**Background**

A maker of servo drives sells to small machine builders through its own online shop. Its 220 V drive has no matching motor in the 1.5 kW class. It needs an AC servo motor with built-in position feedback. Motors travel singly by parcel, and most returns in this trade come from knocked shafts and dirty or bent connectors.

**Goals**

- Rated 1.5 kW: 7.16 N m at 2000 rpm continuously in air at 40 °C, 21.5 N m peak, 3000 rpm top speed.
- Position feedback of 20 bits a turn.
- Shaft load of 490 N radial at the middle of its usable length, together with 98 N axial either way. Bearing life of 20,000 h at 2000 rpm under that load.
- The feedback unit can be replaced without disturbing the shaft's bearings.
- Shaft end and both connectors are covered for shipping.

**Constraints**

- 20,000 motors a year.
- Drive: three phases, 8.3 A rated and 24.9 A peak; feedback supply 5 V, data by RS-485. The drive provides overload protection. Machines hold their own loads when power is off.
- Existing cables: MIL-DTL-5015 shell size 20, insert 20-18 for power and 20-29 for feedback.
- Mounting: flange 130 mm square, four holes for M8 on a 145 mm circle, pilot 110 h7 by 6 mm high.
- Shaft: 22 h6, 55 mm out from the mounting face, 47 mm usable, key 8 x 7 x 36 mm, end thread M6, 20 mm deep.
- Body no longer than 185 mm behind the mounting face, and no higher than 130 mm above the shaft axis, shipping covers included.
- Mass at most 8.5 kg.
- IP65 with cables plugged in; coolant splash and oil mist are normal.

# The design

**What the brief asks of the inside**

The side load acts 31.5 mm ahead of the mounting face. The bearings' centres lie 10 and 111 mm behind it, so the front one carries 490 x 142.5 / 101 = 691 N and the rear one 201 N. Peak torque is three times rated, so the iron must not saturate early. The drive's 8.3 A and 220 V fix the winding from both sides.

**Torque within 185 mm**

1. *Permanent magnets with one coil on each tooth.* A distributed winding has end turns of about 25 mm at each end of the core. These take 10 mm. The difference would make the 167.5 mm body about 197 mm long.

2. *Ten poles, twelve teeth.* The winding factor is 0.933. Eight poles on the same teeth give 0.866, so 7% less torque from the same magnets: about 7.0 N m, below the rating. They also need a yoke a quarter thicker.

3. *Core 118.2 mm outside, 70.6 mm bore, 60 mm long.* Rated torque needs a shear stress in the gap of 7.16 / (2π x 0.035² x 0.06) = 15.5 kPa, moderate for a motor without a fan. The rotor is 69.6 mm across, which leaves a 0.5 mm gap.

4. *28 turns of 1.2 mm wire a coil, four coils in series a phase.* At an estimated 0.82 mWb a pole, a phase links 112 x 0.933 x 0.82 = 85.7 mWb. Torque is 1.5 x 5 x 0.0857 x 8.3 x √2 = 7.5 N m. At 3000 rpm the line voltage is 0.0857 x 1571 x √1.5 = 165 V, within the drive's 220 V. Many more turns would use up that reserve.

5. *Electrical steel M400-50A, 0.5 mm.* Flux alternates at 167 Hz at 2000 rpm; iron loss is estimated at 29 W. Sheet of 0.35 mm would lose less but takes 171 sheets a core instead of 120.

6. *Teeth on one closed ring.* Separate teeth are easier to wind, but add twelve joints to the flux path and to the bore's roundness. The ring needs 3 mm slot mouths for a 2.4 mm winding needle, and an open lane of over 4 mm between coils, so some copper space is given up.

7. *Two rows of ten magnets, 3° apart.* Cogging repeats every 6°, so half a period cancels its main part. The sheet's poles stand 1.5° off its tongue; one die makes both halves, and one half is turned over. At 3000 rpm a magnet pulls outward with 0.0135 x 314² x 0.0325 = 43 N, held by adhesive and a glass band.

**A frame that grips the core and clears the bolts**

8. *Extruded 6063-T6 housing between two die-cast A380 shields.* A cast pot would need draft: 1.2° over 92 mm is 1.9 mm a side to machine from the bore. The extrusion has none, and brings its own ways for the tie screws.

9. *The housing is shrunk on.* The core is 0.2 mm larger than the bore. At 160 °C the bore grows by 118 x 23.5e-6 x 140 = 0.39 mm, so the core drops in. Mean hoop stress is about 0.2 / 118 x 70,000 = 119 MPa; the thinnest stretches of wall carry more than this mean, which must be worked out against a yield strength of about 170 MPa, and tested.

10. *Relieved corners.* The barrel's radius is 65.5 mm and the M8 bolts stand 72.5 mm out, so a 13 mm socket head clears by 0.5 mm when centred. Play in the 9 mm hole can use that up, so the corner's tolerances are still to be added up. A plain washer does not fit under it.

11. *Four M5 x 110 screws from the rear* end in blind threads in the front shield, with 7.5 mm engaged. The mounting face has no heads and no leak path from them.

**Bearings that stay put when warm**

12. *A 6205 in front locates the shaft.* A steel plate clamps its outer ring; a shoulder and circlip hold the inner one. With 98 N outward plus an estimated 135 N from the spring, the equivalent load is 0.56 x 691 + 1.95 x 233 = 841 N. Life is (14,000 / 841)³ million turns, about 38,000 h at 2000 rpm.

13. *A 6204 behind slides against a wave washer.* If both were fixed, 60 K of warming would force 0.07 mm between them. A C45 bush carries the sliding ring, because an aluminium seat outgrows it.

14. *C45 shaft.* At the circlip's groove, 23.9 mm across, the side load bends with 490 x 34 / 1340 = 12.4 MPa and peak torque shears with 21,500 / 2680 = 8.0 MPa, together 19 MPa. Even a notch factor of 5 makes that 93 MPa, against a fatigue limit of about 250 MPa.

**Feedback that can be changed**

15. *A bought optical encoder* sits on a stub behind the rear bearing. Bolted rigidly, its own bearings would fight the shaft's run-out. A 0.2 mm spring steel bracket yields along the axis and holds against turning. Slots allow 8° each way for setting it to the poles.

**Getting current in and keeping coolant out**

16. *The power receptacle stands on a die-cast pedestal.* Its solder cups reach 11 mm below its flange, while the housing's wall is only about 6 mm thick along the middle of its top. Three leads run to a plug in the housing's wall, whose socket is soldered to a ring-shaped board that joins all 24 coil ends. An earth lead goes to bare metal. Loops let the pedestal lift 40 mm and the encoder cover come off 60 mm.

17. *Seals.* A lip seal on the shaft, O-rings of 1.5 mm cord in 1.15 mm of room, and flat gaskets squeezed from 1 to 0.8 mm between metal stops. The metal contact also earths the receptacles.

**Making**

- Shields, cover, pedestal: die cast for thin ribbed walls, with draft and machined seats; painted, all but the front shield.
- Housing: extruded, turned at both ends, milled.
- Sheets, bearing plate, clamp ring, bracket, balance rings: stamped. The core's sheets interlock with half-sheared pegs.
- Shaft and bush: turned; the shaft's seats are ground, with run-out grooves.
- Tooth insulators: moulded PBT-GF30. Slot liners and gaskets: die cut.
- Shaft sleeve and connector caps: moulded LDPE.
- Bought: bearings, seals, magnets, encoder, receptacles, plugs, key, screws.

**Assembly**

1. Stack the core, line it, fit insulators, wind, solder the board, varnish.
2. Shrink the housing on; fit and solder the power socket; fit O-rings.
3. Build the rotor, band and balance it, press on the rear bearing.
4. Clamp the front bearing in its shield; press the rotor in; fit circlip, seal, then key, which cannot go in before them.
5. Guide the wound housing over the rotor, add the rear shield, tighten the tie screws.
6. Plug in and fit the pedestal.
7. Fit, align and plug in the encoder; close the cover.
8. Test; fit labels, sleeve and both caps.

For service, the encoder comes off after the cover, clamp ring and central screw; the bearings stay closed. The new one must be aligned. A damaged winding is replaced together with its housing.

**Check against the brief**

- 7.16 N m continuous at 40 °C: to be tested; 7.5 N m estimated at 8.3 A. The pedestal's leads run at 10 A/mm², and no heat sensor backs up the drive's trip. Before release, the temperatures of coils and leads must be worked out, and the torque with warm magnets, which lose about 0.1% of their flux per kelvin.
- 21.5 N m peak: to be tested. The estimate is 21.7 N m, the thinnest margin here. Saturation at 24.9 A with warm magnets is to be calculated first; if torque falls short, the core must grow, for which 17.5 mm of body length is left.
- 3000 rpm: to be tested under load; 165 V without load.
- 20 bits: met by the encoder.
- Shaft load and 20,000 h: met by calculation, 38,000 h; grease life to be tested.
- Encoder replacement: met.
- Length: met, 167.5 of 185 mm. Height: met, 117.8 of 130 mm with the caps. Mass: met, about 7.5 of 8.5 kg.
- Drive and cables: supply, RS-485 and inserts match. The cables' pin assignment and the drive's data protocol are open, and must be asked of the buyer.
- Flange and shaft: met, with four 9 mm holes on 145 mm, a pilot 110 x 6 mm, and a shaft 22 x 55 mm, 47 mm usable, with the key and thread asked for. The pilot touches no other piece of the motor, so its h7, like the shaft end's h6, is toleranced expressly and goes on the inspection plan.
- IP65: to be tested, and the seals with coolant and oil mist too. The bearing plate's three screw holes open in the pilot's face and rely on thread sealant.
- Shipping covers: met. A sleeve covers the shaft, and each receptacle has a cap. One on the power receptacle alone would leave the encoder receptacle's 17 pins open to dirt and knocks; both shells are the same size, so one mould serves both.
- 20,000 a year: not shown; cycle times, above all for winding, need working out.

design.py (build123d, millimetres) builds the pieces and their assembly, and ends with product, the parts list, where each made piece names the folder of its shop programs. Its other words: bodies: what moves as one, the first standing still; joins: how the copies of a body hold; joints: a tree, each at 0 in the pose drawn; flexible: thin and springy; cables: drawn only; order: each copy with the way it comes from, and how far; show: about six seconds of the product at work; stands: false if it is held, hung or bolted down; mounted: what a wall, door or bench holds; in_place: wound, tied or threaded where it sits; yearly: how many are made in a year; spec: the ratings, loads, sizes and flows of such a product; drives: what moves each axis; tools: tool points with their payload; tolerances: datums, sizes and fits that matter, by piece. Part 1 of 2:

FILE: design.py
"""AC servo motor, 130 mm frame: 1.5 kW, 7.16 N m at 2000 rpm, ten poles, twelve teeth, 20-bit optical encoder.

Round pieces are built about their own Z, which points from the shaft's tip to the encoder; their Y points up.
A station is a distance behind the mounting face.
"""
import functools
from math import acos, cos, degrees, hypot, radians, sin, tan

from build123d import *


# ---- Standard faces: the 130 servo flange (hole circle 145, pilot 110 h7), shaft 22 h6, keyway 8 N9 for a DIN 6885 key 8 x 7
FRAME, FLANGE_T, FLANGE_R = 130, 11.5, 12
MOUNT_PCD, MOUNT_D = 145, 9
PILOT_D, PILOT_H, PILOT_RELIEF = 110, 6, (2.2, 0.25)
BODY_L = 167.5
SHAFT_D, SHAFT_OUT, SHAFT_USABLE = 22, 55, 47
KEY_W, KEY_H, KEY_L, KEYWAY_DEPTH, KEY_PRESS = 8, 7, 36, 4, 0.01
END_THREAD = (6, 20)  # diameter and depth, as for all tapped holes
SHAFT_ANGLE = 80

# ---- Shop sizes
STOCK, DRAFT, CORE_DRAFT, DIE_R, LEAD_IN = 0.5, 1.2, 2.5, 0.6, 0.5
SKIN, CAST_R = 0.6, 1.5  # the shields' machining stock and their inside corners as cast
PITCH = {2.5: 0.45, 3: 0.5, 4: 0.7, 5: 0.8, 6: 1}
CLEAR = {2.5: 2.9, 3: 3.4, 4: 4.5, 5: 5.5}
DRILL_POINT = 140
GASKET_T, GASKET_GAP = 1, 0.8  # free and squeezed
WASHER = (4.3, 9, 0.8)  # ISO 7089 M4, as thick as a squeezed gasket
CORD, GLAND_W, GLAND_DEPTH, GLAND_AT = 1.5, 2, 1.15, 1.5  # O-rings and their grooves

# ---- Outline of the housing and both shields
RIDGE_W, RIDGE_R, BARREL_R, ROOT_R = 84, 3, 65.5, 4
FRONT_L, HOUSING_L, REAR_L = 19, 92, 10
REAR_AT = FRONT_L + HOUSING_L
BACK_AT = REAR_AT + REAR_L
GROOVE_W, GROOVE_DEPTH, GROOVE_R = 4, 2.5, 0.5
TOP_GROOVES, SIDE_GROOVES = (29, 34.5), (22.5, 28, 33.5)
TIE_X, TIE_Y, TIE_L, TIE_THREAD, TIE_VOID = 57, 35, 110, (5, 11), 6
TIE_WASHER, TIE_SPOT = (5.3, 10, 1), (10.5, 0.5)  # ISO 7089 M5
TIES = [(TIE_X, TIE_Y), (-TIE_Y, TIE_X), (-TIE_X, -TIE_Y), (TIE_Y, -TIE_X)]
DOWEL, DOWEL_D, DOWEL_L, DOWEL_IN, DOWEL_SOCKET = (-TIE_X, TIE_Y), 5, 10, 6, (5.3, 5)  # clocks each shield
RAW_BORE, STATOR_D, REAR_BORE = 115.5, 118, 118.6
SPIGOT_D, SPIGOT_L, SPIGOT_PLAY = 124, 5, 0.02  # one on each end of the housing centres a shield; js6 on its own size, in a seat H7
RIDGE_CORE_D, RIDGE_CORE_L, RIDGE_CORE_AT = 4, 13, (60, 28)  # two die pins lighten each end of a shield's ridges
RIB_END = 48  # the shields' ribs drop here to clear the spigot
RIDGE_CORES = [(i * x, j * y) for u, v in ((TIE_X, TIE_Y), RIDGE_CORE_AT) for x, y in ((u, v), (v, u)) for i in (1, -1) for j in (1, -1)]

# ---- Front shield
FACE_STEPS = [(50.5, -PILOT_H), (43.5, -4.5), (33, -2.5), (27.5, -3.8), (22.5, -5)]  # inner radius and station of each ring
SEAL_D, SEAL_W, SEAL_AT = 45, 6, FACE_STEPS[-1][1]
WEB_D, FLOOR_AT = 40, 3
FRONT_BEARING, FRONT_BEARING_AT = (25, 52, 15, 33.6), 2.5  # 6205: bore, outside, width, inner ring
PLATE_AT = FRONT_BEARING_AT + FRONT_BEARING[2]
PLATE_PCD, PLATE_ANGLES, PLATE_SCREW = 77, (90, 210, 330), (4, 20)  # the screws' tips stand in the three holes of the pilot's face
PLATE_SEAT = PLATE_AT - 0.15  # the screws bend the plate down this far, so it nips the narrowest bearing too
PLATE_T, PLATE_BORE, PLATE_D, PLATE_LOBE = 2.5, 44, 66, 6
PLATE_CORE, PLATE_RELIEF = (3.1, 8), 8  # the screws' holes are cored from both sides, and clear their shanks this deep
PLATE_PILOT, PLATE_PILOT_H = PLATE_PCD + 2 * PLATE_LOBE + 0.2, 1.1  # a recess in the ribs centres the plate by its lobes
CORNER_RIM, CORNER_DEPTH, BOLT_SEAT = 2, 4.5, 14  # the flange's back is hollowed round the bolts' seats
HUB_WALL, RIB_W, BOSS_WALL, POCKET_R = 4, 3, 2.5, 2

# ---- Rear shield, measured from its joint face, but for the bearing's place, which is a station
REAR_BEARING, REAR_BEARING_AT = (20, 47, 14, 28.6), 104  # 6204
WAVE_GAP, WAVE_T, WAVE_D, WAVE_BORE, WAVE_FREE = 2, 0.65, 46.5, 39, 3.6  # presses with 135 N
BUSH_D, BUSH_PRESS, BUSH_PLAY = 52, 0.08, 0.04  # steel seat of the sliding ring; pressing closes its bore and leaves a sliding fit
BUSH_GRIP, BUSH_PILOT_D = 8, 51.9  # it grips only in the hub's free end, so that it closes evenly; the rest leads it in
REAR_HUB, REAR_FLOOR, REAR_HOLE = -6, 6.2, 22
LAND_D, LAND_H = 69, 2.5  # encoder seat and pilot of the cover
FLEX_ROOM, FLEX_PAD, FLEX_TO = 0.8, 6, 25.5  # from the encoder's four pads out to this radius its bracket is free on both sides
BOSS_CAP = (3.6, 2.2, 0.8)  # closes each boss of the cover's screws behind the drill's point: radius at its foot and tip, and height

# ---- Stator
SHEET_T, SHEETS, STACK_AT = 0.5, 120, 31
STACK_L = SHEETS * SHEET_T
STACK_END = STACK_AT + STACK_L
TEETH, FIRST_TOOTH, STATOR_BORE = 12, 15, 70.6
SHRINK = 0.2  # the housing goes on at 160 C; at 100 C the widest bore still has 0.06 of grip, which holds 400 N m
TOOTH_W, TIP_AT, YOKE_AT, SLOT_MOUTH, SLOT_R = 9.6, 36.8, 52.3, 3, 0.5
LOCK_D, LOCK_H, STATOR_LOCKS, STATOR_LOCK_R = 2.5, 0.25, 4, 45  # half-sheared pegs that interlock the sheets
KEY_PIN, SPRING_PIN, NOTCH_PLAY = (15, 80), (3, 10), 0.2  # across and station of the pin that clocks the core as the housing goes on
# One unbroken film lines each slot, and its cuffs stand out of the stack: no way from wire to iron is shorter than a cuff
LINER, LINER_PLAY, LINER_R, LINER_EDGE, CUFF = 0.25, 0.05, 0.3, 8.2, 3
SADDLE_H, SADDLE_R, SADDLE_CORE, FOOT_SPAN = 4.4, 1.3, (10, 3.6, 2.4), (37.5, 56)
CHEEK_T, INNER_CHEEK, OUTER_CHEEK = 1.6, (16, 7.5), (24, 9.8)  # cheeks: width and height
PEG, PEG_AT, PEG_PLAY = (4, 2.2, 3), 53.2, 0.1  # an oblong peg places each insulator on its tooth
# The coils leave a lane of 4.3 down each slot and the cheeks one of 3.7, for a winding needle of 2.4
WIRE_D, ENAMEL, WIRE_PITCH, LAYER_PITCH, TURNS, FIRST_WIRE = 1.2, 0.015, 1.4, 1.25, 28, 40.1
LAYERS = [(0, 8), (8, 1), (1, 8), (8, 4)]  # first and last place of each layer, counted from the tooth's tip
BOARD_T, WIRE_PROUD = 1.6, 1.5
RING_AT, RING_D, RING_BORE, RING_HOLE = STACK_END + OUTER_CHEEK[1], 115, 72, 1.6

# ---- Power socket: it stands in the housing's window, and its three tails lie on lands of the connection board
PHASE_X = {"U": -6.2, "V": 0, "W": 6.2}
LAND_R, LAND_HOLE, LAND_SPAN = 54.5, 1.2, (51, 56.2)
TAIL, TAIL_TIP = (2.4, 0.6), 1  # heights are taken from the housing's top
WINDOW_W, WINDOW_L, WINDOW_R, WINDOW_AT = 21, 6.8, 2.2, RING_AT + BOARD_T + TAIL[1] / 2
POWER_SOCKET, POWER_EARS, POWER_SOCKET_PLAY = (-6.5, 2.5), (23, 1.2), 0.1
POWER_PLUG, POWER_PLUG_AT, POWER_LATCH = (18, 4.4, 12), -4.5, (4, 2)
LEAD_D = 1.5  # AWG 18 in ETFE, 600 V, 150 C

# ---- Rotor
POLES, SKEW, CORE_FLAT, PIP_W, PIP_R = 10, 3, 30.3, 1.2, 32.5
ROTOR_SEAT, ROTOR_PLAY, TONGUE_W, TONGUE_DEPTH, TONGUE_PLAY = 30, 0.04, 5, 2, 0.1
ROTOR_LOCKS, ROTOR_LOCK_R = 5, 23
MAGNET_W, MAGNET_T, MAGNET_EDGE, BAND_T = 18, 4.2, 1.5, 0.3
END_RING_D, END_RING_T, END_RING_HOLE, END_RING_PRESS = 66, 3, 5, 0.05
COLLAR_D, REAR_SHOULDER_D, NECK_D, STUB_D, STUB_PLAY, STUB_THREAD = 33, 25, 16, 8, 0.02, (4, 10)
RELIEF_W, RELIEF_DEPTH, BEARING_PRESS = 1.3, 0.25, 0.01
TRACK_D, TRACK_LEAD = 24.9, (0.7, 1.9)  # the seal's track is 25 h11 to ISO 6194; the bearing passes clear of it, and the lip rides up 20 degrees
CLIP_T, CLIP_GROOVE, CLIP_D = 1.2, 23.9, 30  # DIN 471, 25 x 1.2

# ---- Encoder, measured from the front of its body
BRACKET_T, BRACKET_RISE, BRACKET_R, BRACKET_D, BRACKET_BORE = 0.2, 5, 1.8, 38, 24
WING_W, WING_FOLD, WING_END, WING_PCD, WING_ANGLES, WING_SWING, WING_THREAD = 18, 21.5, 33, 59, (0, 180), 8, (3, 6.5)
CLAMP_D, CLAMP_T = 66.6, 2  # a ring that presses both wings down over their whole width
BRACKET_PCD, BRACKET_ANGLES, BRACKET_THREAD = 31, (45, 135, 225, 315), (2.5, 6.5)
SEAT_AT = BACK_AT + LAND_H
ENCODER_AT = SEAT_AT + BRACKET_RISE
ENCODER_D, ENCODER_L, ENCODER_LID = 48, 19.6, 5
HUB_D, HUB_PLAY, HUB_COLLAR, HUB_NOSE, HUB_WEB, HUB_END = 12, 0.08, (16, 11, 14), -1, (9, 13), 17
SOCKET_Y, SOCKET, PLUG, PLUG_AT, SOCKET_PITCH = 15, (13.95, 5, 6.6), (11.8, 3.4, 6.8), 1.8, 2  # JST PH, five ways

# ---- Encoder cover
COVER_AT = BACK_AT + GASKET_GAP
COVER_L = BODY_L - COVER_AT
COVER_D, COVER_WALL, COVER_EDGE, BLOCK_W, BLOCK_TOP, BLOCK_ROOF = 75, 3.5, 2, 41, 50.8, 4.3
COVER_RIB, COVER_RIB_FIRST, COVER_RIB_STEP, COVER_RIBS = (1.9, 1.3), 132, 12, 24  # a rib's radius at its foot and at its end
RIM_W, RIM_T, LUG_PCD, LUG_R, LUG_ANGLES, COVER_THREAD = 3.5, 4, 88, 7, (45, 135, 225, 315), (4, 8.3)
COVER_PLAY, MOUTH_L = 0.1, 3
RAIL_X, RAIL_Y = 12.4, 42  # rails under the block's roof keep the receptacle's threads blind

# ---- Receptacles: MIL-DTL-5015 shell 20, thread 1 1/4-18 UNEF, square flange, rear barrel 1 1/8
SHELL_FLANGE, SHELL_T, SHELL_HOLES, SHELL_D, SHELL_L, SHELL_BORE, SHELL_PITCH = 38.1, 2.7, 29.4, 31.75, 21.7, 28.4, 25.4 / 18
SHELL_BACK, SHELL_BACK_L, SHELL_HOLE, INSERT_AT, PIN_TIP, CUP_END = 28.6, 6, 29.6, 7, 17.5, -11
SHELL_BOLT, SHELL_THREAD = 3.2, (3, 6.2)
SHELL_GASKET, SHELL_RECESS = (30, 35), 36  # the gasket lies in a recess, so that the flange is screwed down on bare metal and earthed
POWER_AT, SIGNAL_AT = 89.5, 147.5
POWER_PINS = {**{name: (8.2, 45 - 45 * k) for k, name in enumerate("ABCDEFGH")}, "I": (0, 0)}  # insert 20-18: radius, angle
HEAVY_PINS, HEAVY_PIN_D, PIN_D = "BFI", 2.4, 1.6
SIGNAL_PINS = {**{name: (9.6, 74 - 360 / 11 * k) for k, name in enumerate("ABCDEFGHJKL")},
               **{name: (4.9, 90 - 72 * k) for k, name in enumerate("MNPRS")}, "T": (0, 0)}  # insert 20-29

# ---- Pedestal, label and shipping protectors
TOWER_W, TOWER_H, TOWER_R, TOWER_WALL = 40, 25.3, 2, 3
FOOT_W, FOOT_L, FOOT_T, FOOT_R, FOOT_HOLES, FOOT_THREAD = 53.5, 42, 4, 3, (47, 24.6), (3, 6)
SCALLOP_R, PAD_W, PAD_H, PAD_X = 4.8, 11, 9, 25.5
EARTH, EARTH_D, TAG_T, TAG_L = (-4, 79), 4, 0.8, 9  # across and station
EARTH_SPOT, TOOTH_WASHER = (10, 0.3), (4.3, 8, 1.1)  # a bare spot face, and DIN 6798 A as pressed
LABEL_W, LABEL_L, LABEL_T, LABEL_AT = 52, 30, 0.2, 52
SIDE_LABEL_W, SIDE_LABEL_AT = 44, 98
SLEEVE_WALL, SLEEVE_DRAFT = 1.2, 0.6
GRIP_PLAY, GRIP_PRESS, GRIP_R, SLEEVE_GRIP = 0.1, 0.5, 0.6, 25  # ribs inside both protectors squeeze what they cover
SLEEVE_COLLAR_D, SLEEVE_COLLAR_AT, RIDGE_TOP = 41, -5.5, 15.8
SLEEVE_BEAD, SLEEVE_DIMPLE = (1.2, 0.9), (3, 0.3)
CAP_D, CAP_T, CAP_L, CAP_SKIRT, KNOB_D = 36, 1.3, 17.5, (34.5, 34.1), 10

# ---- Slack of the leads, so that the pedestal lifts 40 and the cover comes off 60 for plugging
POWER_LOOPS = {  # in the pedestal, by pin
    "F": [(-7.5, -10.5, 13), (-12, -1, 14.5), (-8.5, 11.5, 16.5), (-8.5, 15.5, 9), (-9, 10, 3), (-8.5, 1.5, 6.5)],
    "I": [(-0.5, -10.5, 12.5), (-2, -1.5, 13), (-4, 11, 13), (6, 15, 11), (10, 10, 4.5), (4, 2, 3.5)],
    "B": [(7.5, -10.5, 15.5), (12, 2, 18), (15, 8.5, 15.5), (15, 10, 9.5), (12, 7, 5.5), (8.5, 2.5, 7)],
    "E": [(12.5, 9, 2.5), (15.5, 3, 4.5), (14, -6, 5), (3.5, -8, 2.5), (-3.5, -6.5, 2.5), (-6.5, -5.5, 6)]}
SIGNAL_LEAD_D, LOOP_X, LOOP_H = 1, 12, 13  # behind the encoder

STUB_END = ENCODER_AT + HUB_WEB[0]


# ======== Helpers
ON_FLOOR = (Align.CENTER, Align.CENTER, Align.MIN)


def polar(radius, angle):
    return radius * cos(radians(angle)), radius * sin(radians(angle))


def turned(point, angle):
    """A point (x, y, ...) turned about Z."""
    c, s = polar(1, angle)
    return (c * point[0] - s * point[1], s * point[0] + c * point[1], *point[2:])


def on_circle(pcd, angles):
    return [polar(pcd / 2, angle) for angle in angles]


def square(across, along=None):
    return [(i * across / 2, j * (along or across) / 2) for i, j in ((1, 1), (-1, 1), (-1, -1), (1, -1))]


def lean(height, angle):
    return height * tan(radians(angle))


def outline(points, plane=Plane.XY):
    """A face through points (x, y), or (x, y, radius) where the corner is round."""
    with BuildSketch(plane) as sketch:
        with BuildLine():
            Polyline([p[:2] for p in points], close=True)
        make_face()
        for x, y, radius in (p for p in points if len(p) == 3):
            fillet(sketch.vertices().sort_by_distance((x, y, 0))[0], radius)
    return sketch.sketch


def section(points):
    """A half section through points (radius, z), to be revolved about Z."""
    return outline(points, Plane.XZ)


def bored(path):
    """The room inside a bore's path."""
    return section([(0, path[0][1]), *path, (0, path[-1][1])])


def turned_off(path):
    """All that lies outside a turned path."""
    return section([(FRAME, path[0][1]), *path, (FRAME, path[-1][1])])


def drilled_depth(thread):
    return thread[1] + 2 * PITCH[thread[0]]


def blind_hole(d, depth, thread=None):
    """A hole that runs down from its mouth at the origin and ends in the drill's point."""
    mouth = [(thread[0] / 2, 0), (thread[0] / 2, -thread[1]), (d / 2, -thread[1])] if thread else [(d / 2, 0)]
    with BuildPart() as hole:
        revolve(section([(0, 0), *mouth, (d / 2, -depth), (0, -depth - lean(d / 2, 90 - DRILL_POINT / 2))]), Axis.Z)
    return hole.part


def tapped_hole(thread):
    return blind_hole(thread[0] - PITCH[thread[0]], drilled_depth(thread), thread)


def ledge(builder, z):
    """The flat face at the height z."""
    return builder.faces().filter_by(Plane.XY).filter_by_position(Axis.Z, z - 0.01, z + 0.01)[0]


def facing_front(z):
    """A place at z whose own Z looks toward the shaft's tip."""
    return Location((0, 0, z), (0, 180, 0))


def facing_up(y, z, x=0):
    """A place whose own Z looks up, and whose own Y looks toward the shaft's tip."""
    return Location((x, y, z), (-90, 0, 0))


# ======== Frame
def frame_outline(inset=0):
    """Four ridges, with the barrel showing in the corners, which leave room for the mounting bolts."""
    across = FRAME - 2 * inset
    with BuildSketch() as sketch:
        Circle(BARREL_R - inset)
        Rectangle(FRAME - 10, FRAME - 10, mode=Mode.INTERSECT)
        Rectangle(across, RIDGE_W - 2 * inset)
        Rectangle(RIDGE_W - 2 * inset, across)
        corners = sketch.vertices().group_by(lambda v: round(hypot(v.X, v.Y)))
        fillet(corners[0], ROOT_R)
        fillet(sketch.vertices().group_by(lambda v: round(hypot(v.X, v.Y)))[-1], RIDGE_R)
    return sketch.sketch


def spider(hub_r, rib_r, ribs, bosses):
    """A shield's hub, with its ribs and its rings of screw bosses (pitch circle, angles, thread)."""
    with BuildSketch() as sketch:
        Circle(hub_r)
        for angle in ribs:
            with PolarLocations(rib_r / 2, 1, angle):
                Rectangle(rib_r, RIB_W)
        for pcd, angles, thread in bosses:
            with PolarLocations(pcd / 2, len(angles), angles[0]):
                Circle(thread[0] / 2 + BOSS_WALL)
    return sketch.sketch


def rounded_off(shape, radius):
    """A flat shape with all its corners round."""
    with BuildSketch() as sketch:
        add(shape)
        fillet([v for f in sketch.faces() for v in f.vertices() if sum(v in e.vertices() for e in f.edges()) == 2], radius)
    return sketch.sketch


def core_pin(d, depth):
    """What a die's pin leaves: a drafted hole that runs down from its mouth at the origin."""
    with BuildPart() as hole:
        revolve(bored([(d / 2, 0), (d / 2 - lean(depth, CORE_DRAFT), -depth, DIE_R)]), Axis.Z)
    return hole.part


def boss(r, root, tip):
    """The section of a cast spigot, with its draft and the round at its root."""
    under = root + (1 if root > tip else -1)
    return section([(0, under), (r + 2, under), (r + 2, root), (r + 0.2, root, CAST_R), (r, tip), (0, tip)])


def spigot_path(face, way):
    """A spigot of the housing and its joint face, from the spigot's tip outward; way is the side that it stands on."""
    r, tip = (SPIGOT_D - SPIGOT_PLAY) / 2, face + way * SPIGOT_L
    return [(r - LEAD_IN, tip), (r, tip - way * LEAD_IN), (r, face)]


def recess_path(face, way):
    """A shield's seat for that spigot, with a lead-in for the O-ring; way leads into the shield."""
    r = SPIGOT_D / 2
    return [(r + 0.4, face), (r, face + way), (r, face + way * (SPIGOT_L + LEAD_IN)), (r - 1.5, face + way * (SPIGOT_L + LEAD_IN))]


def gland(face, way):
    """The O-ring groove in a spigot: its floor's radius and both flanks."""
    return SPIGOT_D / 2 - GLAND_DEPTH, face + way * GLAND_AT, face + way * (GLAND_AT + GLAND_W)


def groove_section(r, z0, z1):
    return turned_off([(r, z0), (r, z1)])


def ring_section(path):
    """The room inside a bore's path, as far in as the path's last radius."""
    return section([(path[-1][0], path[0][1]), *path])


PILOT_PATH = [(PILOT_D / 2 - LEAD_IN, -PILOT_H), (PILOT_D / 2, LEAD_IN - PILOT_H), (PILOT_D / 2, -PILOT_RELIEF[0]),
              (PILOT_D / 2 - PILOT_RELIEF[1], 1 - PILOT_RELIEF[0]), (PILOT_D / 2 - PILOT_RELIEF[1], 0)]
SEAL_PATH = [(SEAL_D / 2 + LEAD_IN, SEAL_AT), (SEAL_D / 2, SEAL_AT + LEAD_IN), (SEAL_D / 2, SEAL_AT + SEAL_W)]
FRONT_RECESS, FRONT_RIBS = recess_path(FRONT_L, -1), PLATE_SEAT + PLATE_PILOT_H
PLATE_PATH = [(PLATE_PILOT / 2 + LEAD_IN, FRONT_RIBS), (PLATE_PILOT / 2, FRONT_RIBS - LEAD_IN), (PLATE_PILOT / 2, PLATE_SEAT)]
FRONT_SEAT = [(FRONT_BEARING[1] / 2 + LEAD_IN, PLATE_SEAT), (FRONT_BEARING[1] / 2, PLATE_SEAT - LEAD_IN),
              (FRONT_BEARING[1] / 2, FRONT_BEARING_AT), (WEB_D / 2, FRONT_BEARING_AT), (WEB_D / 2, SEAL_AT + SEAL_W)]
MOUNT_HOLES, PLATE_HOLES = on_circle(MOUNT_PCD, (45, 135, 225, 315)), on_circle(PLATE_PCD, PLATE_ANGLES)


def corner_hollow():
    """In the back of one corner of the flange, between its rim, the ridges and the bolt's seat."""
    edge, near, (x, y) = FRAME / 2 - CORNER_RIM, RIDGE_W / 2, MOUNT_HOLES[0]
    with BuildSketch() as sketch:
        add(outline([(x, near), (edge, near), (edge, edge, FLANGE_R - CORNER_RIM), (near, edge), (near, y), (x, y)]))
        with Locations((x, y)):
            Circle(BOLT_SEAT / 2, mode=Mode.SUBTRACT)
        fillet([v for v in sketch.vertices() if min(v.X, v.Y) < y - BOLT_SEAT / 2 + 0.01], 1)
    return sketch.sketch


@functools.cache
def front_shield_casting():
    joint, room_r, seat_r, low = FRONT_L + SKIN, SPIGOT_D / 2 - SKIN, FRONT_BEARING[1] / 2 - SKIN, FRONT_RECESS[-1][1] - 1
    steps = []
    for (r, z), (_, lower) in zip(FACE_STEPS, FACE_STEPS[1:]):
        steps += [(r + 0.2, z, 0.6), (r - 0.2, lower, 0.6)]
    with BuildSketch() as pockets:
        Circle(room_r - 0.4)
        add(spider(FRONT_BEARING[1] / 2 + HUB_WALL, SPIGOT_D / 2, range(30, 390, 60), [(PLATE_PCD, PLATE_ANGLES, PLATE_SCREW)]), mode=Mode.SUBTRACT)
    with BuildPart() as casting:
        with BuildSketch(Plane.XY.offset(-SKIN)):
            RectangleRounded(FRAME, FRAME, FLANGE_R)
        extrude(amount=FLANGE_T + SKIN, taper=DRAFT)
        with BuildSketch(Plane.XY.offset(FLANGE_T)):
            with PolarLocations(0, len(MOUNT_HOLES)):
                add(corner_hollow())
        extrude(amount=-CORNER_DEPTH, taper=2 * CORE_DRAFT, mode=Mode.SUBTRACT)
        with BuildSketch(Plane.XY.offset(FLANGE_T)):
            add(frame_outline(lean(FLANGE_T + SKIN, DRAFT)))
        extrude(amount=joint - FLANGE_T, taper=DRAFT)
        # pilot with its stepped face
        revolve(boss(PILOT_D / 2 + SKIN, -SKIN, -PILOT_H), Axis.Z)
        revolve(section([(0, -PILOT_H - 1), (PILOT_D / 2, -PILOT_H - 1), (PILOT_D / 2, -PILOT_H), *steps, (0, SEAL_AT)]), Axis.Z, mode=Mode.SUBTRACT)
        # cored seal seat, bearing seat and room, and six pockets between hub, ribs and rim
        revolve(bored([(SEAL_D / 2 - SKIN + 0.1, SEAL_AT), (SEAL_D / 2 - SKIN - 0.3, SEAL_AT + SEAL_W - SKIN, 0.8),
                       (WEB_D / 2 - SKIN - 0.2, SEAL_AT + SEAL_W - SKIN), (WEB_D / 2 - SKIN, FRONT_BEARING_AT + SKIN),
                       (seat_r - 0.4, FRONT_BEARING_AT + SKIN, 0.8), (seat_r + 0.2, FRONT_RIBS),
                       (RIB_END - 1, FRONT_RIBS), (RIB_END + 1, low, CAST_R), (room_r - 0.2, low), (room_r + 0.2, joint)]), Axis.Z, mode=Mode.SUBTRACT)
        with BuildSketch(Plane.XY.offset(FRONT_RIBS)):
            add(rounded_off(pockets.sketch, POCKET_R))
        extrude(amount=FLOOR_AT - FRONT_RIBS, taper=CORE_DRAFT, mode=Mode.SUBTRACT)
        for z in (FLOOR_AT, FLANGE_T - CORNER_DEPTH):
            fillet(casting.edges().filter_by_position(Axis.Z, z - 0.01, z + 0.01), DIE_R)
        # cored holes
        with Locations([(x, y, joint) for x, y in RIDGE_CORES]):
            add(core_pin(RIDGE_CORE_D, RIDGE_CORE_L), mode=Mode.SUBTRACT)
        with Locations(PLATE_HOLES):
            with Locations((0, 0, FRONT_RIBS), facing_front(FACE_STEPS[2][1])):
                add(core_pin(*PLATE_CORE), mode=Mode.SUBTRACT)
        with Locations([(x, y, -SKIN) for x, y in MOUNT_HOLES]):
            Cone(MOUNT_D / 2 - 0.8, MOUNT_D / 2 - 0.2, FLANGE_T + SKIN, align=ON_FLOOR, mode=Mode.SUBTRACT)
    return casting.part


def make_front_shield():
    with BuildPart() as shield:
        add(front_shield_casting())
        revolve(turned_off(PILOT_PATH), Axis.Z, mode=Mode.SUBTRACT)
        split(bisect_by=Plane.XY.offset(FRONT_L), keep=Keep.BOTTOM)
        revolve(ring_section(FRONT_RECESS), Axis.Z, mode=Mode.SUBTRACT)
        for path in (SEAL_PATH, PLATE_PATH + FRONT_SEAT):
            revolve(bored(path), Axis.Z, mode=Mode.SUBTRACT)
        with Locations(MOUNT_HOLES):
            with Locations(facing_front(0)):
                CounterSinkHole(MOUNT_D / 2, MOUNT_D / 2 + LEAD_IN, FLANGE_T + 1, 90)
        with Locations([(x, y, PLATE_SEAT) for x, y in PLATE_HOLES]):
            Hole(PLATE_SCREW[0] / 2)
            add(blind_hole(CLEAR[4], PLATE_RELIEF), mode=Mode.SUBTRACT)
        with Locations([(x, y, FRONT_L) for x, y in TIES]):
            add(tapped_hole(TIE_THREAD), mode=Mode.SUBTRACT)
        with Locations((*DOWEL, FRONT_L)):
            add(blind_hole(DOWEL_D - 0.2, DOWEL_IN + 1, (DOWEL_D, DOWEL_IN)), mode=Mode.SUBTRACT)
    return shield.part


def housing_section():
    """The extrusion: grooved ridges, the raw bore and four ways for the tie screws."""
    with BuildSketch() as sketch:
        add(frame_outline())
        for angle, places in ((0, SIDE_GROOVES), (90, TOP_GROOVES)):
            with PolarLocations(FRAME / 2, 2, angle):
                with Locations([(0, side * place) for place in places for side in (1, -1)]):
                    RectangleRounded(2 * GROOVE_DEPTH, GROOVE_W, GROOVE_R, mode=Mode.SUBTRACT)
        lips = [v for v in sketch.vertices() if max(abs(v.X), abs(v.Y)) > FRAME / 2 - 0.01 and min(abs(v.X), abs(v.Y)) < RIDGE_W / 2 - RIDGE_R - 1]
        fillet(lips, GROOVE_R)
        Circle(RAW_BORE / 2, mode=Mode.SUBTRACT)
        with Locations(TIES):
            Circle(TIE_VOID / 2, mode=Mode.SUBTRACT)
    return sketch.sketch


HOUSING_ENDS = [(0, -1), (HOUSING_L, 1)]
HOUSING_BORE = [(REAR_BORE / 2 + LEAD_IN, HOUSING_L + SPIGOT_L), (REAR_BORE / 2, HOUSING_L + SPIGOT_L - 1), (REAR_BORE / 2, STACK_END - FRONT_L + 3),
                (STATOR_D / 2, STACK_END - FRONT_L + 1), (STATOR_D / 2, STACK_AT - FRONT_L)]


def make_housing():
    with BuildPart() as housing:
        with BuildSketch(Plane.XY.offset(-SPIGOT_L)):
            add(housing_section())
        extrude(amount=HOUSING_L + 2 * SPIGOT_L)
        for end in HOUSING_ENDS:
            revolve(turned_off(spigot_path(*end)), Axis.Z, mode=Mode.SUBTRACT)
            revolve(groove_section(*gland(*end)), Axis.Z, mode=Mode.SUBTRACT)
        revolve(bored(HOUSING_BORE), Axis.Z, mode=Mode.SUBTRACT)
        with BuildSketch(Plane(facing_up(FRAME / 2, WINDOW_AT - FRONT_L))):
            RectangleRounded(WINDOW_W, WINDOW_L, WINDOW_R)
        with BuildSketch(Plane(facing_up(FRAME / 2, EARTH[1] - FRONT_L, EARTH[0]))):
            Circle(EARTH_D / 2)
        with BuildSketch(Plane(facing_up(FRAME / 2, KEY_PIN[1] - FRONT_L, KEY_PIN[0]))):
            Circle(SPRING_PIN[0] / 2)
        extrude(amount=-FRAME / 8, mode=Mode.SUBTRACT)
        with BuildSketch(Plane(facing_up(FRAME / 2, EARTH[1] - FRONT_L, EARTH[0]))):
            Circle(EARTH_SPOT[0] / 2)
        extrude(amount=-EARTH_SPOT[1], mode=Mode.SUBTRACT)
        with Locations(facing_up(FRAME / 2, POWER_AT - FRONT_L)):
            with GridLocations(*FOOT_HOLES, 2, 2):
                add(tapped_hole(FOOT_THREAD), mode=Mode.SUBTRACT)
        with Locations(DOWEL):
            with Locations(facing_front(0), (0, 0, HOUSING_L)):
                add(blind_hole(*DOWEL_SOCKET), mode=Mode.SUBTRACT)
    return housing.part


REAR_RECESS = recess_path(0, 1)
WAVE_SEAT = REAR_BEARING_AT + REAR_BEARING[2] + WAVE_GAP - REAR_AT
REAR_SEAT = [(BUSH_D / 2 + LEAD_IN, REAR_HUB), (BUSH_D / 2, REAR_HUB + LEAD_IN), (BUSH_D / 2, WAVE_SEAT),
             (REAR_HOLE / 2, WAVE_SEAT), (REAR_HOLE / 2, REAR_L + LAND_H)]
LAND_PATH = [((LAND_D - COVER_PLAY) / 2 - LEAD_IN, REAR_L + LAND_H), ((LAND_D - COVER_PLAY) / 2, REAR_L + LAND_H - LEAD_IN), ((LAND_D - COVER_PLAY) / 2, REAR_L)]
LAND_RECESS = [(FLEX_TO, REAR_L + LAND_H), (FLEX_TO, REAR_L + LAND_H - FLEX_ROOM)]
LUGS, WINGS = on_circle(LUG_PCD, LUG_ANGLES), on_circle(WING_PCD, WING_ANGLES)


@functools.cache
def rear_shield_casting():
    room_r, hub_r, seat_r = SPIGOT_D / 2 - SKIN, BUSH_D / 2 + HUB_WALL, BUSH_D / 2 - SKIN
    tip, back, spread = REAR_HUB - SKIN, REAR_L + LAND_H + SKIN, lean(REAR_FLOOR + SKIN, CORE_DRAFT + 1)
    bosses = [(LUG_PCD, LUG_ANGLES, COVER_THREAD), (WING_PCD, WING_ANGLES, WING_THREAD)]
    with BuildPart() as casting:
        with BuildSketch(Plane.XY.offset(-SKIN)):
            add(frame_outline())
        extrude(amount=REAR_L + 2 * SKIN, taper=DRAFT)
        revolve(boss(LAND_D / 2 + SKIN, REAR_L + SKIN, back), Axis.Z)
        # the room, and in it the hub, with a rib to each boss of the cover's screws
        revolve(bored([(room_r + 0.2, -SKIN), (room_r - 0.2, REAR_FLOOR, DIE_R)]), Axis.Z, mode=Mode.SUBTRACT)
        with BuildSketch(Plane.XY.offset(REAR_FLOOR)):
            add(rounded_off(spider(hub_r + 2 * spread, LUG_PCD / 2, LUG_ANGLES, bosses), POCKET_R))
        extrude(amount=-REAR_FLOOR - SKIN, taper=CORE_DRAFT + 1)
        fillet(ledge(casting, REAR_FLOOR).inner_wires()[0].edges(), DIE_R)
        revolve(bored([(hub_r + 0.2, -SKIN), (hub_r, tip)]), Axis.Z)
        with Locations([Pos(x, y) * facing_front(-SKIN) for x, y in LUGS]):
            Cone(*BOSS_CAP, align=ON_FLOOR)
        revolve(bored([(seat_r + 0.2, tip), (seat_r - 0.4, WAVE_SEAT - SKIN, 0.8), (REAR_HOLE / 2 - SKIN, WAVE_SEAT - SKIN),
                       (REAR_HOLE / 2 - SKIN - 0.3, back)]), Axis.Z, mode=Mode.SUBTRACT)
        with Locations([Pos(x, y) * facing_front(-SKIN) for x, y in RIDGE_CORES]):
            add(core_pin(RIDGE_CORE_D, REAR_FLOOR + SKIN), mode=Mode.SUBTRACT)
    return casting.part


def make_rear_shield():
    with BuildPart() as shield:
        add(rear_shield_casting())
        for path in ([(RIB_END + 2, -SKIN), (RIB_END + 2, 0)], LAND_PATH):
            revolve(turned_off(path), Axis.Z, mode=Mode.SUBTRACT)
        split(bisect_by=Plane.XY.offset(REAR_HUB), keep=Keep.TOP)
        split(bisect_by=Plane.XY.offset(REAR_L + LAND_H), keep=Keep.BOTTOM)
        revolve(ring_section(REAR_RECESS), Axis.Z, mode=Mode.SUBTRACT)
        for path in (REAR_SEAT, LAND_RECESS):
            revolve(bored(path), Axis.Z, mode=Mode.SUBTRACT)
        with Locations([(x, y, REAR_L) for x, y in TIES]):
            CounterBoreHole(CLEAR[5] / 2, TIE_SPOT[0] / 2, TIE_SPOT[1])
        with Locations([(x, y, REAR_L) for x, y in LUGS]):
            add(tapped_hole(COVER_THREAD), mode=Mode.SUBTRACT)
        with Locations([(x, y, REAR_L + LAND_H) for x, y in WINGS]):
            add(tapped_hole(WING_THREAD), mode=Mode.SUBTRACT)
        with Locations(Pos(*DOWEL) * facing_front(0)):
            add(blind_hole(DOWEL_D - 0.2, DOWEL_IN + 1, (DOWEL_D, DOWEL_IN)), mode=Mode.SUBTRACT)
    return shield.part


BUSH_L, BUSH_R, BUSH_BORE_R = WAVE_SEAT - REAR_HUB, (BUSH_D + BUSH_PRESS) / 2, (REAR_BEARING[1] + BUSH_PLAY) / 2
BUSH_OUTSIDE = [(BUSH_PILOT_D / 2 - LEAD_IN, BUSH_L), (BUSH_PILOT_D / 2, BUSH_L - 1), (BUSH_PILOT_D / 2, BUSH_GRIP + LEAD_IN), (BUSH_R, BUSH_GRIP), (BUSH_R, 0)]
BUSH_INSIDE = [(BUSH_BORE_R, BUSH_L), (BUSH_BORE_R, 1), (BUSH_BORE_R + LEAD_IN, 0)]


def make_bearing_bush():
    """It grows with the rear bearing's outer ring, which would work loose in warm aluminium."""
    with BuildPart() as bush:
        revolve(section(BUSH_OUTSIDE + BUSH_INSIDE[::-1]), Axis.Z)
    return bush.part


def plate_outline():
    with BuildSketch() as sketch:
        Circle(PLATE_D / 2)
        with PolarLocations(PLATE_PCD / 4, len(PLATE_ANGLES), PLATE_ANGLES[0]):
            SlotCenterToCenter(PLATE_PCD / 2, 2 * PLATE_LOBE)
        fillet([v for v in sketch.vertices() if abs(hypot(v.X, v.Y) - PLATE_D / 2) < 0.01], PLATE_LOBE / 2)
    return sketch.sketch


def make_bearing_plate():
    """Clamps the front bearing's outer ring."""
    with BuildPart() as plate:
        extrude(plate_outline(), PLATE_T)
        Hole(PLATE_BORE / 2)
        with Locations(PLATE_HOLES):
            Hole(CLEAR[4] / 2)
    return plate.part


# ======== Encoder cover and pedestal
BLOCK_RAW = BLOCK_TOP + STOCK + lean(COVER_L, DRAFT)
COVER_MOUTH = [(LAND_D / 2 + LEAD_IN, 0), (LAND_D / 2, LEAD_IN), (LAND_D / 2, MOUTH_L)]


def keyhole(d, width, top, radius):
    """The cover's barrel with the connector block on it."""
    with BuildSketch() as sketch:
        Circle(d / 2)
        with Locations((0, top / 2)):
            RectangleRounded(width, top, radius)
        fillet([v for v in sketch.vertices() if abs(hypot(v.X, v.Y) - d / 2) < 0.01 and v.Y > 1], radius)
    return sketch.sketch


def rim_outline(top):
    with BuildSketch() as sketch:
        Circle(COVER_D / 2 + RIM_W)
        with Locations((0, top / 2)):
            RectangleRounded(BLOCK_W + 2 * RIM_W, top, 2)
        with PolarLocations(LUG_PCD / 4, len(LUG_ANGLES), LUG_ANGLES[0]):
            SlotCenterToCenter(LUG_PCD / 2, 2 * LUG_R)
        fillet([v for v in sketch.vertices() if hypot(v.X, v.Y) < LUG_PCD / 2 - 1 and min(hypot(v.X - x, v.Y - y) for x, y in LUGS) < LUG_R + 2], 1)
    return sketch.sketch


def cover_room():
    r, half = COVER_D / 2 - COVER_WALL, (BLOCK_W + 1) / 2 - COVER_WALL
    side = [(half, 0), (half, RAIL_Y, 2.5), (RAIL_X, RAIL_Y, 1), (RAIL_X, BLOCK_TOP - BLOCK_ROOF, 2.5)]
    with BuildSketch() as sketch:
        Circle(r)
        add(outline(side + [(-p[0], *p[1:]) for p in reversed(side)]))
        fillet([v for v in sketch.vertices() if abs(hypot(v.X, v.Y) - r) < 0.01 and v.Y > 1], 2.5)
    return sketch.sketch


@functools.cache
def cover_casting():
    end_r = COVER_D / 2 - lean(COVER_L - COVER_EDGE / 2 + STOCK, DRAFT)
    with BuildPart() as rib:
        with BuildSketch(Plane.XY.offset(RIM_T - 1)):
            with Locations((COVER_D / 2 - 0.2, 0)):
                Circle(COVER_RIB[0])
        with BuildSketch(Plane.XY.offset(COVER_L - COVER_EDGE / 2 - 0.1)):
            with Locations((end_r + 0.2, 0)):
                Circle(COVER_RIB[1])
        loft()
        fillet(rib.edges().group_by(Axis.Z)[-1], 0.8)
    with BuildPart() as casting:
        with BuildSketch(Plane.XY.offset(-STOCK)):
            add(keyhole(COVER_D, BLOCK_W, BLOCK_RAW, COVER_EDGE + 1.2))
        extrude(amount=COVER_L + STOCK, taper=DRAFT)
        fillet(casting.edges().group_by(Axis.Z)[-1], COVER_EDGE / 2)
        with BuildSketch(Plane.XY.offset(-STOCK)):
            add(rim_outline(BLOCK_RAW + 0.2))
        extrude(amount=RIM_T + STOCK, taper=2 * DRAFT)
        with PolarLocations(0, COVER_RIBS, COVER_RIB_FIRST, COVER_RIBS * COVER_RIB_STEP):
            add(rib.part)
        fillet(ledge(casting, RIM_T).inner_wires()[0].edges(), DIE_R)
        with BuildSketch(Plane.XY.offset(-STOCK)):
            add(cover_room())
        extrude(amount=COVER_L - COVER_WALL + 2 * STOCK, taper=DRAFT + 0.3, mode=Mode.SUBTRACT)
        fillet(casting.edges().filter_by_position(Axis.Z, COVER_L - COVER_WALL + STOCK - 0.01, COVER_L - COVER_WALL + STOCK + 0.01), 1)
    return casting.part


def make_encoder_cover():
    with BuildPart() as cover:
        add(cover_casting())
        split(bisect_by=Plane.XY, keep=Keep.TOP)
        split(bisect_by=Plane(facing_up(BLOCK_TOP, 0)), keep=Keep.BOTTOM)
        revolve(bored(COVER_MOUTH), Axis.Z, mode=Mode.SUBTRACT)
        with Locations(LUGS):
            Hole(CLEAR[4] / 2)
        with BuildSketch(Plane(facing_up(BLOCK_TOP, SIGNAL_AT - COVER_AT))):
            Circle(SHELL_HOLE / 2)
        extrude(amount=RAIL_Y - BLOCK_TOP - 2, mode=Mode.SUBTRACT)
        with BuildSketch(Plane(facing_up(BLOCK_TOP, SIGNAL_AT - COVER_AT))):
            Circle(SHELL_RECESS / 2)
        extrude(amount=-GASKET_GAP, mode=Mode.SUBTRACT)
        with Locations(facing_up(BLOCK_TOP, SIGNAL_AT - COVER_AT)):
            with GridLocations(SHELL_HOLES, SHELL_HOLES, 2, 2):
                add(tapped_hole(SHELL_THREAD), mode=Mode.SUBTRACT)
    return cover.part


def make_cover_gasket():
    """Its holes hold the four washers on which the cover is screwed down."""
    with BuildPart() as gasket:
        with BuildSketch():
            add(rim_outline(BLOCK_TOP))
            add(keyhole(LAND_D + 1, BLOCK_W - COVER_WALL, BLOCK_TOP - BLOCK_ROOF, 2.5), mode=Mode.SUBTRACT)
            with Locations(LUGS):
                Circle(WASHER[1] / 2, mode=Mode.SUBTRACT)
        extrude(amount=GASKET_T)
    return gasket.part


ROOF_AT = TOWER_H - GASKET_GAP - TOWER_WALL


def tower_room(inset):
    """The room in the pedestal, with a screw boss standing in each corner."""
    inside, boss = TOWER_W / 2 - TOWER_WALL - inset, SHELL_HOLES / 2 - 3 - inset
    quarter = [(inside, boss, 1.8 - inset), (boss, boss, 2.8 + inset), (boss, inside, 1.8 - inset)]
    return outline([turned(corner, angle) for angle in range(0, 360, 90) for corner in quarter])


@functools.cache
def pedestal_casting():
    with BuildPart() as casting:
        with BuildSketch(Plane.XY.offset(-STOCK)):
            RectangleRounded(TOWER_W + 0.6, TOWER_W + 0.6, TOWER_R)
        extrude(amount=TOWER_H + 2 * STOCK, taper=DRAFT)
        # a ramp on each side, between the screws
        with BuildSketch(Plane.XY.offset(FOOT_T)):
            RectangleRounded(2 * PAD_X, PAD_W, 1.2)
        with BuildSketch(Plane.XY.offset(PAD_H)):
            RectangleRounded(TOWER_W - 3, PAD_W - 1, 1.2)
        loft()
        with Locations([(x, y, 0) for x, y in square(*FOOT_HOLES)]):
            Cone(SCALLOP_R - 0.3, SCALLOP_R + 0.3, TOWER_H + STOCK, align=ON_FLOOR, mode=Mode.SUBTRACT)
        with BuildSketch(Plane.XY.offset(-STOCK)):
            RectangleRounded(FOOT_W, FOOT_L, FOOT_R)
        extrude(amount=FOOT_T + STOCK, taper=2 * DRAFT)
        fillet(ledge(casting, FOOT_T).inner_wires()[0].edges(), DIE_R)
        for z in (-STOCK, ROOF_AT):
            with BuildSketch(Plane.XY.offset(z)):
                add(tower_room(lean(z + STOCK, CORE_DRAFT - 0.4)))
        loft(mode=Mode.SUBTRACT)
        fillet(ledge(casting, ROOF_AT).edges(), DIE_R)
        revolve(bored([(SHELL_HOLE / 2 + 0.3, ROOF_AT), (SHELL_HOLE / 2, TOWER_H + STOCK)]), Axis.Z, mode=Mode.SUBTRACT)
    return casting.part


def make_pedestal():
    with BuildPart() as pedestal:
        add(pedestal_casting())
        split(bisect_by=Plane.XY, keep=Keep.TOP)
        split(bisect_by=Plane.XY.offset(TOWER_H), keep=Keep.BOTTOM)
        # the gasket's rebate: both ends of the foot stand on the housing
        Box(TOWER_W, 2 * FOOT_L, GASKET_GAP, align=ON_FLOOR, mode=Mode.SUBTRACT)
        with GridLocations(*FOOT_HOLES, 2, 2):
            Hole(CLEAR[3] / 2)
        with BuildSketch(Plane.XY.offset(TOWER_H)):
            Circle(SHELL_RECESS / 2)
        extrude(amount=-GASKET_GAP, mode=Mode.SUBTRACT)
        with Locations([(x, y, TOWER_H) for x, y in square(SHELL_HOLES)]):
            add(tapped_hole(SHELL_THREAD), mode=Mode.SUBTRACT)
    return pedestal.part


def make_pedestal_gasket():
    """It is open round the power socket and the earth terminal, and covers the stator's pin."""
    with BuildPart() as gasket:
        with BuildSketch():
            RectangleRounded(TOWER_W - 0.4, FOOT_L - 0.5, 1)
            with Locations((0, POWER_AT - WINDOW_AT)):
                RectangleRounded(POWER_EARS[0] + 0.4, WINDOW_L + 0.4, WINDOW_R, mode=Mode.SUBTRACT)
            with Locations((EARTH[0] + TAG_L / 2 - 1, POWER_AT - EARTH[1])):
                SlotCenterToCenter(TAG_L - 2, EARTH_SPOT[0], mode=Mode.SUBTRACT)
        extrude(amount=GASKET_T)
    return gasket.part


def make_label(width=LABEL_W):
    with BuildPart() as label:
        with BuildSketch():
            RectangleRounded(width, LABEL_L, 1)
        extrude(amount=LABEL_T)
    return label.part


# ======== Stator
def slot_corners():
    """The punch of one slot, which lies along X; it runs out into the bore."""
    half = 180 / TEETH
    mouth_y = (TIP_AT * sin(radians(half)) - SLOT_MOUTH / 2) / cos(radians(half))
    flank = [(TIP_AT, mouth_y, SLOT_R), (TIP_AT, TOOTH_W / 2, SLOT_R), (YOKE_AT, TOOTH_W / 2, SLOT_R)]
    side = [(STATOR_BORE / 2 - 2, -SLOT_MOUTH / 2, SLOT_R)] + [turned(corner, -half) for corner in flank]
    return side + [(YOKE_AT / cos(radians(half)), 0, SLOT_R)] + [(x, -y, r) for x, y, r in reversed(side)]


def interlocks(places):
    """The outlines of half-sheared pegs, on a sheet whose lower face is z = 0."""
    with BuildSketch() as sketch:
        with Locations(places):
            Circle(LOCK_D / 2)
    return sketch.sketch


STATOR_PEGS = on_circle(2 * STATOR_LOCK_R, range(0, 360, 360 // STATOR_LOCKS))
ROTOR_PEGS = on_circle(2 * ROTOR_LOCK_R, range(180 // ROTOR_LOCKS, 360, 360 // ROTOR_LOCKS))


def notch_corners():
    """The key pin's notch, behind a tooth; it runs out through the rim."""
    half, floor = (SPRING_PIN[0] + NOTCH_PLAY) / 2, FRAME / 2 - SPRING_PIN[1] - 0.3
    return [turned((KEY_PIN[0] + x, y, SLOT_R), -FIRST_TOOTH) for x, y in ((-half, floor), (half, floor), (half, floor + 4.5), (-half, floor + 4.5))]


def make_stator_sheet():
    """Twelve teeth on one ring, which are wound by a needle through the slots' mouths."""
    with BuildPart() as sheet:
        with BuildSketch():
            Circle((STATOR_D + SHRINK) / 2)
            Circle(STATOR_BORE / 2, mode=Mode.SUBTRACT)
            with PolarLocations(0, TEETH, 180 / TEETH):
                add(outline(slot_corners()), mode=Mode.SUBTRACT)
            add(outline(notch_corners()), mode=Mode.SUBTRACT)
            with PolarLocations(PEG_AT, TEETH):
                SlotOverall(*PEG[:2], mode=Mode.SUBTRACT)
        extrude(amount=SHEET_T)
        extrude(interlocks(STATOR_PEGS), SHEET_T + LOCK_H)
        extrude(interlocks(STATOR_PEGS), LOCK_H, mode=Mode.SUBTRACT)
    return sheet.part


WOUND_Y = TOOTH_W / 2 + LINER_PLAY + LINER
LINER_OUT, CHEEK_AT = YOKE_AT - LINER_PLAY - LINER, CUFF + 2 * LINER_PLAY


def liner_corners(depth):
    """The film's way round a slot that lies along X, at this depth under the face that it turns to the iron."""
    half, off, r = 180 / TEETH, LINER_PLAY + depth, LINER_R + LINER - depth
    side = [turned(corner, -half) for corner in ((TIP_AT + off, LINER_EDGE), (TIP_AT + off, TOOTH_W / 2 + off, r), (YOKE_AT - off, TOOTH_W / 2 + off, r))]
    return side + [((YOKE_AT - off) / cos(radians(half)), 0, r)] + [(x, -y, *rest) for x, y, *rest in reversed(side)]

def make_slot_liner():
    with BuildPart() as liner:
        extrude(outline(liner_corners(0) + liner_corners(LINER)[::-1]), (STACK_L + 2 * CUFF) / 2, both=True)
    return liner.part


def make_tooth_insulator():
    """It stands on the end of a tooth, between two cuffs; its saddle and two cheeks lie over the cuffs and carry the end turns."""
    inner = FIRST_WIRE - WIRE_PITCH / 2 - CHEEK_T
    with BuildPart() as insulator:
        with BuildSketch(Plane.XY.offset(CHEEK_AT)):
            with Locations((sum(FOOT_SPAN) / 2, 0)):
                RectangleRounded(FOOT_SPAN[1] - FOOT_SPAN[0], TOOTH_W, 1)
        extrude(amount=-CHEEK_AT, taper=DRAFT)
        with BuildSketch():
            with Locations((PEG_AT, 0)):
                SlotOverall(PEG[0] - PEG_PLAY, PEG[1] - PEG_PLAY)
        extrude(amount=-PEG[2], taper=DRAFT / 2)
        chamfer(insulator.edges().group_by(Axis.Z)[0], 0.3)
        for x, (width, height) in ((inner, INNER_CHEEK), (LINER_OUT, OUTER_CHEEK)):
            with BuildSketch(Plane.XY.offset(CHEEK_AT)):
                with Locations((x + CHEEK_T / 2, 0)):
                    RectangleRounded(CHEEK_T, width, 0.5)
            extrude(amount=height - CHEEK_AT, taper=DRAFT)
        with BuildSketch(Plane.YZ.offset(inner + CHEEK_T / 2)):
            with Locations((0, CHEEK_AT)):
                SlotOverall(2 * WOUND_Y, 2 * SADDLE_R)
            split(bisect_by=Plane.XZ.offset(-CHEEK_AT), keep=Keep.BOTTOM)
        extrude(amount=LINER_OUT - inner)
        with BuildSketch():
            with Locations((STATOR_LOCK_R, 0)):
                SlotOverall(*SADDLE_CORE[:2])
        extrude(amount=SADDLE_CORE[2], taper=DRAFT, mode=Mode.SUBTRACT)
    return insulator.part


def coil_corners():
    """The wire's way round a tooth that lies along X: (corner, bend radius), from the start lead to the end lead."""
    sides = []
    for layer, (first, last) in enumerate(LAYERS):
        step = 1 if last > first else -1
        sides += [(place, layer) for place in range(first, last + step, step) for _ in "ab"][bool(layer):]
    sides = sides[:2 * TURNS]
    off = lambda layer: (layer + 0.5) * LAYER_PITCH
    at = lambda n, z: Vector(FIRST_WIRE + sides[n][0] * WIRE_PITCH, (-1) ** n * (WOUND_Y + off(sides[n][1])), z)
    lead = STACK_L / 2 + OUTER_CHEEK[1] + BOARD_T + WIRE_PROUD
    corners = [(at(0, lead), 0)]
    for n in range(len(sides) - 1):
        z = -(-1) ** n * (STACK_L / 2 + SADDLE_H + off(sides[n + 1][1]))
        corners += [(at(m, z), SADDLE_R + off(sides[m][1])) for m in (n, n + 1)]
    return corners + [(at(len(sides) - 1, lead), 0)]


def coil_bends():
    """Each bend's start, corner and end. The wire moves on to its next place in the two bends of an end turn, half in each."""
    corners, bends = coil_corners(), []
    for (before, _), (corner, radius), (after, _) in zip(corners, corners[1:], corners[2:]):
        ends = [corner + Vector(0, way.Y, way.Z).normalized() * radius + Vector(way.X / 2, 0, 0) for way in (before - corner, after - corner)]
        bends.append((ends[0], corner, ends[1], radius))
    return bends


def make_coil():
    start, end, ease = coil_corners()[0][0], coil_corners()[-1][0], 0.12
    with BuildPart() as coil:
        with BuildLine() as wire:
            here = start
            for first, corner, last, radius in coil_bends():
                down, across = (Vector(0, way.Y, way.Z).normalized() for way in (corner - first, last - corner))
                shift = Vector(last.X - first.X, 0, 0) / radians(90)
                if shift.length < 0.01:
                    Line(here, first)
                    here = TangentArc(first, last, tangent=down) @ 1
                    continue
                # a quarter turn of a helix, eased into both straights
                turn = [ease / radius, *map(radians, (25, 45, 65)), radians(90) - ease / radius]
                points = [first + (down * sin(a) + across * (1 - cos(a))) * radius + shift * a for a in turn]
                ways = [((down * cos(a) + across * sin(a)) * radius + shift).normalized() for a in turn]
                Line(here, first - down * ease)
                here = Spline(first - down * ease, *points, last + across * ease, tangents=[down, *ways, across], tangent_scalars=[1] * 7) @ 1
            Line(here, end)
        with BuildSketch(Plane(start)):
            Circle(WIRE_D / 2 + ENAMEL)
        sweep(path=wire.wire())
    return coil.part


TOOTH_ANGLES = [FIRST_TOOTH + 360 / TEETH * k for k in range(TEETH)]
LAND_ANGLES = {phase: degrees(acos(x / LAND_R)) for phase, x in PHASE_X.items()}


def coil_ends(tooth):
    """Where the start and the end of a coil pass the connection board."""
    return [turned(tuple(coil_corners()[end][0]), TOOTH_ANGLES[tooth])[:2] for end in (0, -1)]


def make_connection_board():
    with BuildPart() as board:
        with BuildSketch():
            Circle(RING_D / 2)
            Circle(RING_BORE / 2, mode=Mode.SUBTRACT)
            with Locations([end for tooth in range(TEETH) for end in coil_ends(tooth)]):
                Circle(RING_HOLE / 2, mode=Mode.SUBTRACT)
            with Locations(on_circle(2 * LAND_R, LAND_ANGLES.values())):
                Circle(LAND_HOLE / 2, mode=Mode.SUBTRACT)
        extrude(amount=BOARD_T)
    return board.part


def tails():
    with BuildSketch() as sketch:
        with Locations([(x, 0) for x in PHASE_X.values()]):
            Rectangle(*TAIL)
    return sketch.sketch


def make_power_socket():
    """The housing's top lies at z = 0; the notch for the plug's latch keys it."""
    with BuildPart() as socket:
        with BuildSketch(Plane.XY.offset(POWER_SOCKET[0])):
            RectangleRounded(WINDOW_W - POWER_SOCKET_PLAY, WINDOW_L - POWER_SOCKET_PLAY, WINDOW_R)
        extrude(amount=POWER_SOCKET[1] - POWER_SOCKET[0])
        chamfer(socket.edges().group_by(Axis.Z)[0], LEAD_IN)
        with BuildSketch():
            RectangleRounded(POWER_EARS[0], WINDOW_L - POWER_SOCKET_PLAY, WINDOW_R)
        extrude(amount=POWER_EARS[1])
        with BuildSketch(Plane.XY.offset(POWER_PLUG_AT)):
            RectangleRounded(*POWER_PLUG[:2], 1)
        with BuildSketch():
            with Locations((0, WINDOW_L / 2)):
                Rectangle(POWER_LATCH[0], WINDOW_L)
        extrude(amount=POWER_PLUG[2], mode=Mode.SUBTRACT)
        extrude(tails(), POWER_SOCKET[0], mode=Mode.SUBTRACT)
    return socket.part


def make_socket_pin():
    with BuildPart() as pin:
        with BuildSketch(Plane.XY.offset(TAIL_TIP)):
            Rectangle(*TAIL)
        extrude(amount=LAND_SPAN[0] + LEAD_IN - FRAME / 2 - TAIL_TIP)
    return pin.part


def make_power_plug():
    with BuildPart() as plug:
        with BuildSketch():
            RectangleRounded(*POWER_PLUG[:2], 1)
        extrude(amount=POWER_PLUG[2])
        chamfer(plug.edges().group_by(Axis.Z)[0], LEAD_IN)
        with BuildSketch(Plane.XY.offset(POWER_EARS[1] - POWER_PLUG_AT)):
            with Locations((0, POWER_PLUG[1] / 2)):
                Rectangle(POWER_LATCH[0] - 0.2, 2 * POWER_LATCH[1])
        extrude(amount=POWER_PLUG[2] / 3)
        extrude(tails(), TAIL_TIP - POWER_PLUG_AT + LEAD_IN, mode=Mode.SUBTRACT)
    return plug.part


# ======== Rotor
ROTOR_FROM, ROTOR_TO = STACK_AT - END_RING_T, STACK_END + END_RING_T + 1
STUB_FROM = ENCODER_AT + HUB_NOSE - 1
CLIP_FLANKS, CHAMFER = (FRONT_BEARING_AT - RELIEF_W, FRONT_BEARING_AT), (LEAD_IN, LEAD_IN)
# Each step of the shaft, from its end toward the collar: diameter, first and last station, ground or not, rise and run of its lead-in
FRONT_STEPS = [(SHAFT_D, -SHAFT_OUT, SHAFT_USABLE - SHAFT_OUT, True, CHAMFER), (TRACK_D, SHAFT_USABLE - SHAFT_OUT, CLIP_FLANKS[0], True, TRACK_LEAD),
               (FRONT_BEARING[0] + BEARING_PRESS, CLIP_FLANKS[1], PLATE_AT, True, None)]
REAR_STEPS = [(STUB_D - STUB_PLAY, STUB_END, STUB_FROM, True, CHAMFER), (NECK_D, STUB_FROM, REAR_BEARING_AT + REAR_BEARING[2] + 1, False, CHAMFER),
              (REAR_BEARING[0] + BEARING_PRESS, REAR_BEARING_AT + REAR_BEARING[2] + 1, REAR_BEARING_AT, True, CHAMFER),
              (REAR_SHOULDER_D, REAR_BEARING_AT, ROTOR_TO, False, CHAMFER), (ROTOR_SEAT, ROTOR_TO, ROTOR_FROM, True, CHAMFER)]


def shaft_path(steps, stock=0):
    """One end of the shaft, up to the collar, each step with its lead-in; stock stays on what is ground."""
    way, path = 1 if steps[0][2] > steps[0][1] else -1, []
    for d, first, last, ground, lead in steps:
        r = d / 2 + stock * ground
        path += [(d / 2 - lead[0], first), (r, first + way * lead[1] * (1 + stock * ground / lead[0]))] if lead else [(r, first)]
        path += [(r, last)]
    return path + [(COLLAR_D / 2 - 0.3, last), (COLLAR_D / 2, last + way * 0.3)]


def reliefs(steps):
    """The wheel's run-out at each ground shoulder: floor radius and both flanks. The seal's track runs out into the circlip's groove."""
    return [(d / 2 - RELIEF_DEPTH, last, last + (RELIEF_W if first > last else -RELIEF_W)) for d, first, last, ground, _ in steps if ground and d != TRACK_D]


def make_shaft():
    """The keyways lie toward X."""
    with BuildPart() as shaft:
        revolve(bored(shaft_path(FRONT_STEPS) + shaft_path(REAR_STEPS)[::-1]), Axis.Z)
        for groove in reliefs(FRONT_STEPS) + reliefs(REAR_STEPS) + [(CLIP_GROOVE / 2, *CLIP_FLANKS)]:
            revolve(groove_section(*groove), Axis.Z, mode=Mode.SUBTRACT)
        with BuildSketch(Plane.YZ.offset(SHAFT_D / 2 - KEYWAY_DEPTH)):
            with Locations((0, -SHAFT_OUT)):
                SlotOverall(2 * KEY_L, KEY_W - KEY_PRESS, rotation=90)
        with BuildSketch(Plane.YZ.offset(ROTOR_SEAT / 2 - TONGUE_DEPTH)):
            with Locations((0, ROTOR_TO)):
                SlotCenterToCenter(2 * (ROTOR_TO - STACK_AT), TONGUE_W, rotation=90)
                Rectangle(TONGUE_W + 1, 2 * STACK_L, align=(Align.CENTER, Align.MIN), mode=Mode.SUBTRACT)
        extrude(amount=KEY_H, mode=Mode.SUBTRACT)
        with Locations(facing_front(-SHAFT_OUT)):
            add(tapped_hole(END_THREAD), mode=Mode.SUBTRACT)
        with Locations((0, 0, STUB_END)):
            add(tapped_hole(STUB_THREAD), mode=Mode.SUBTRACT)
    return shaft.part


POLE_ANGLES = [SKEW / 2 + 360 / POLES * k for k in range(POLES)]
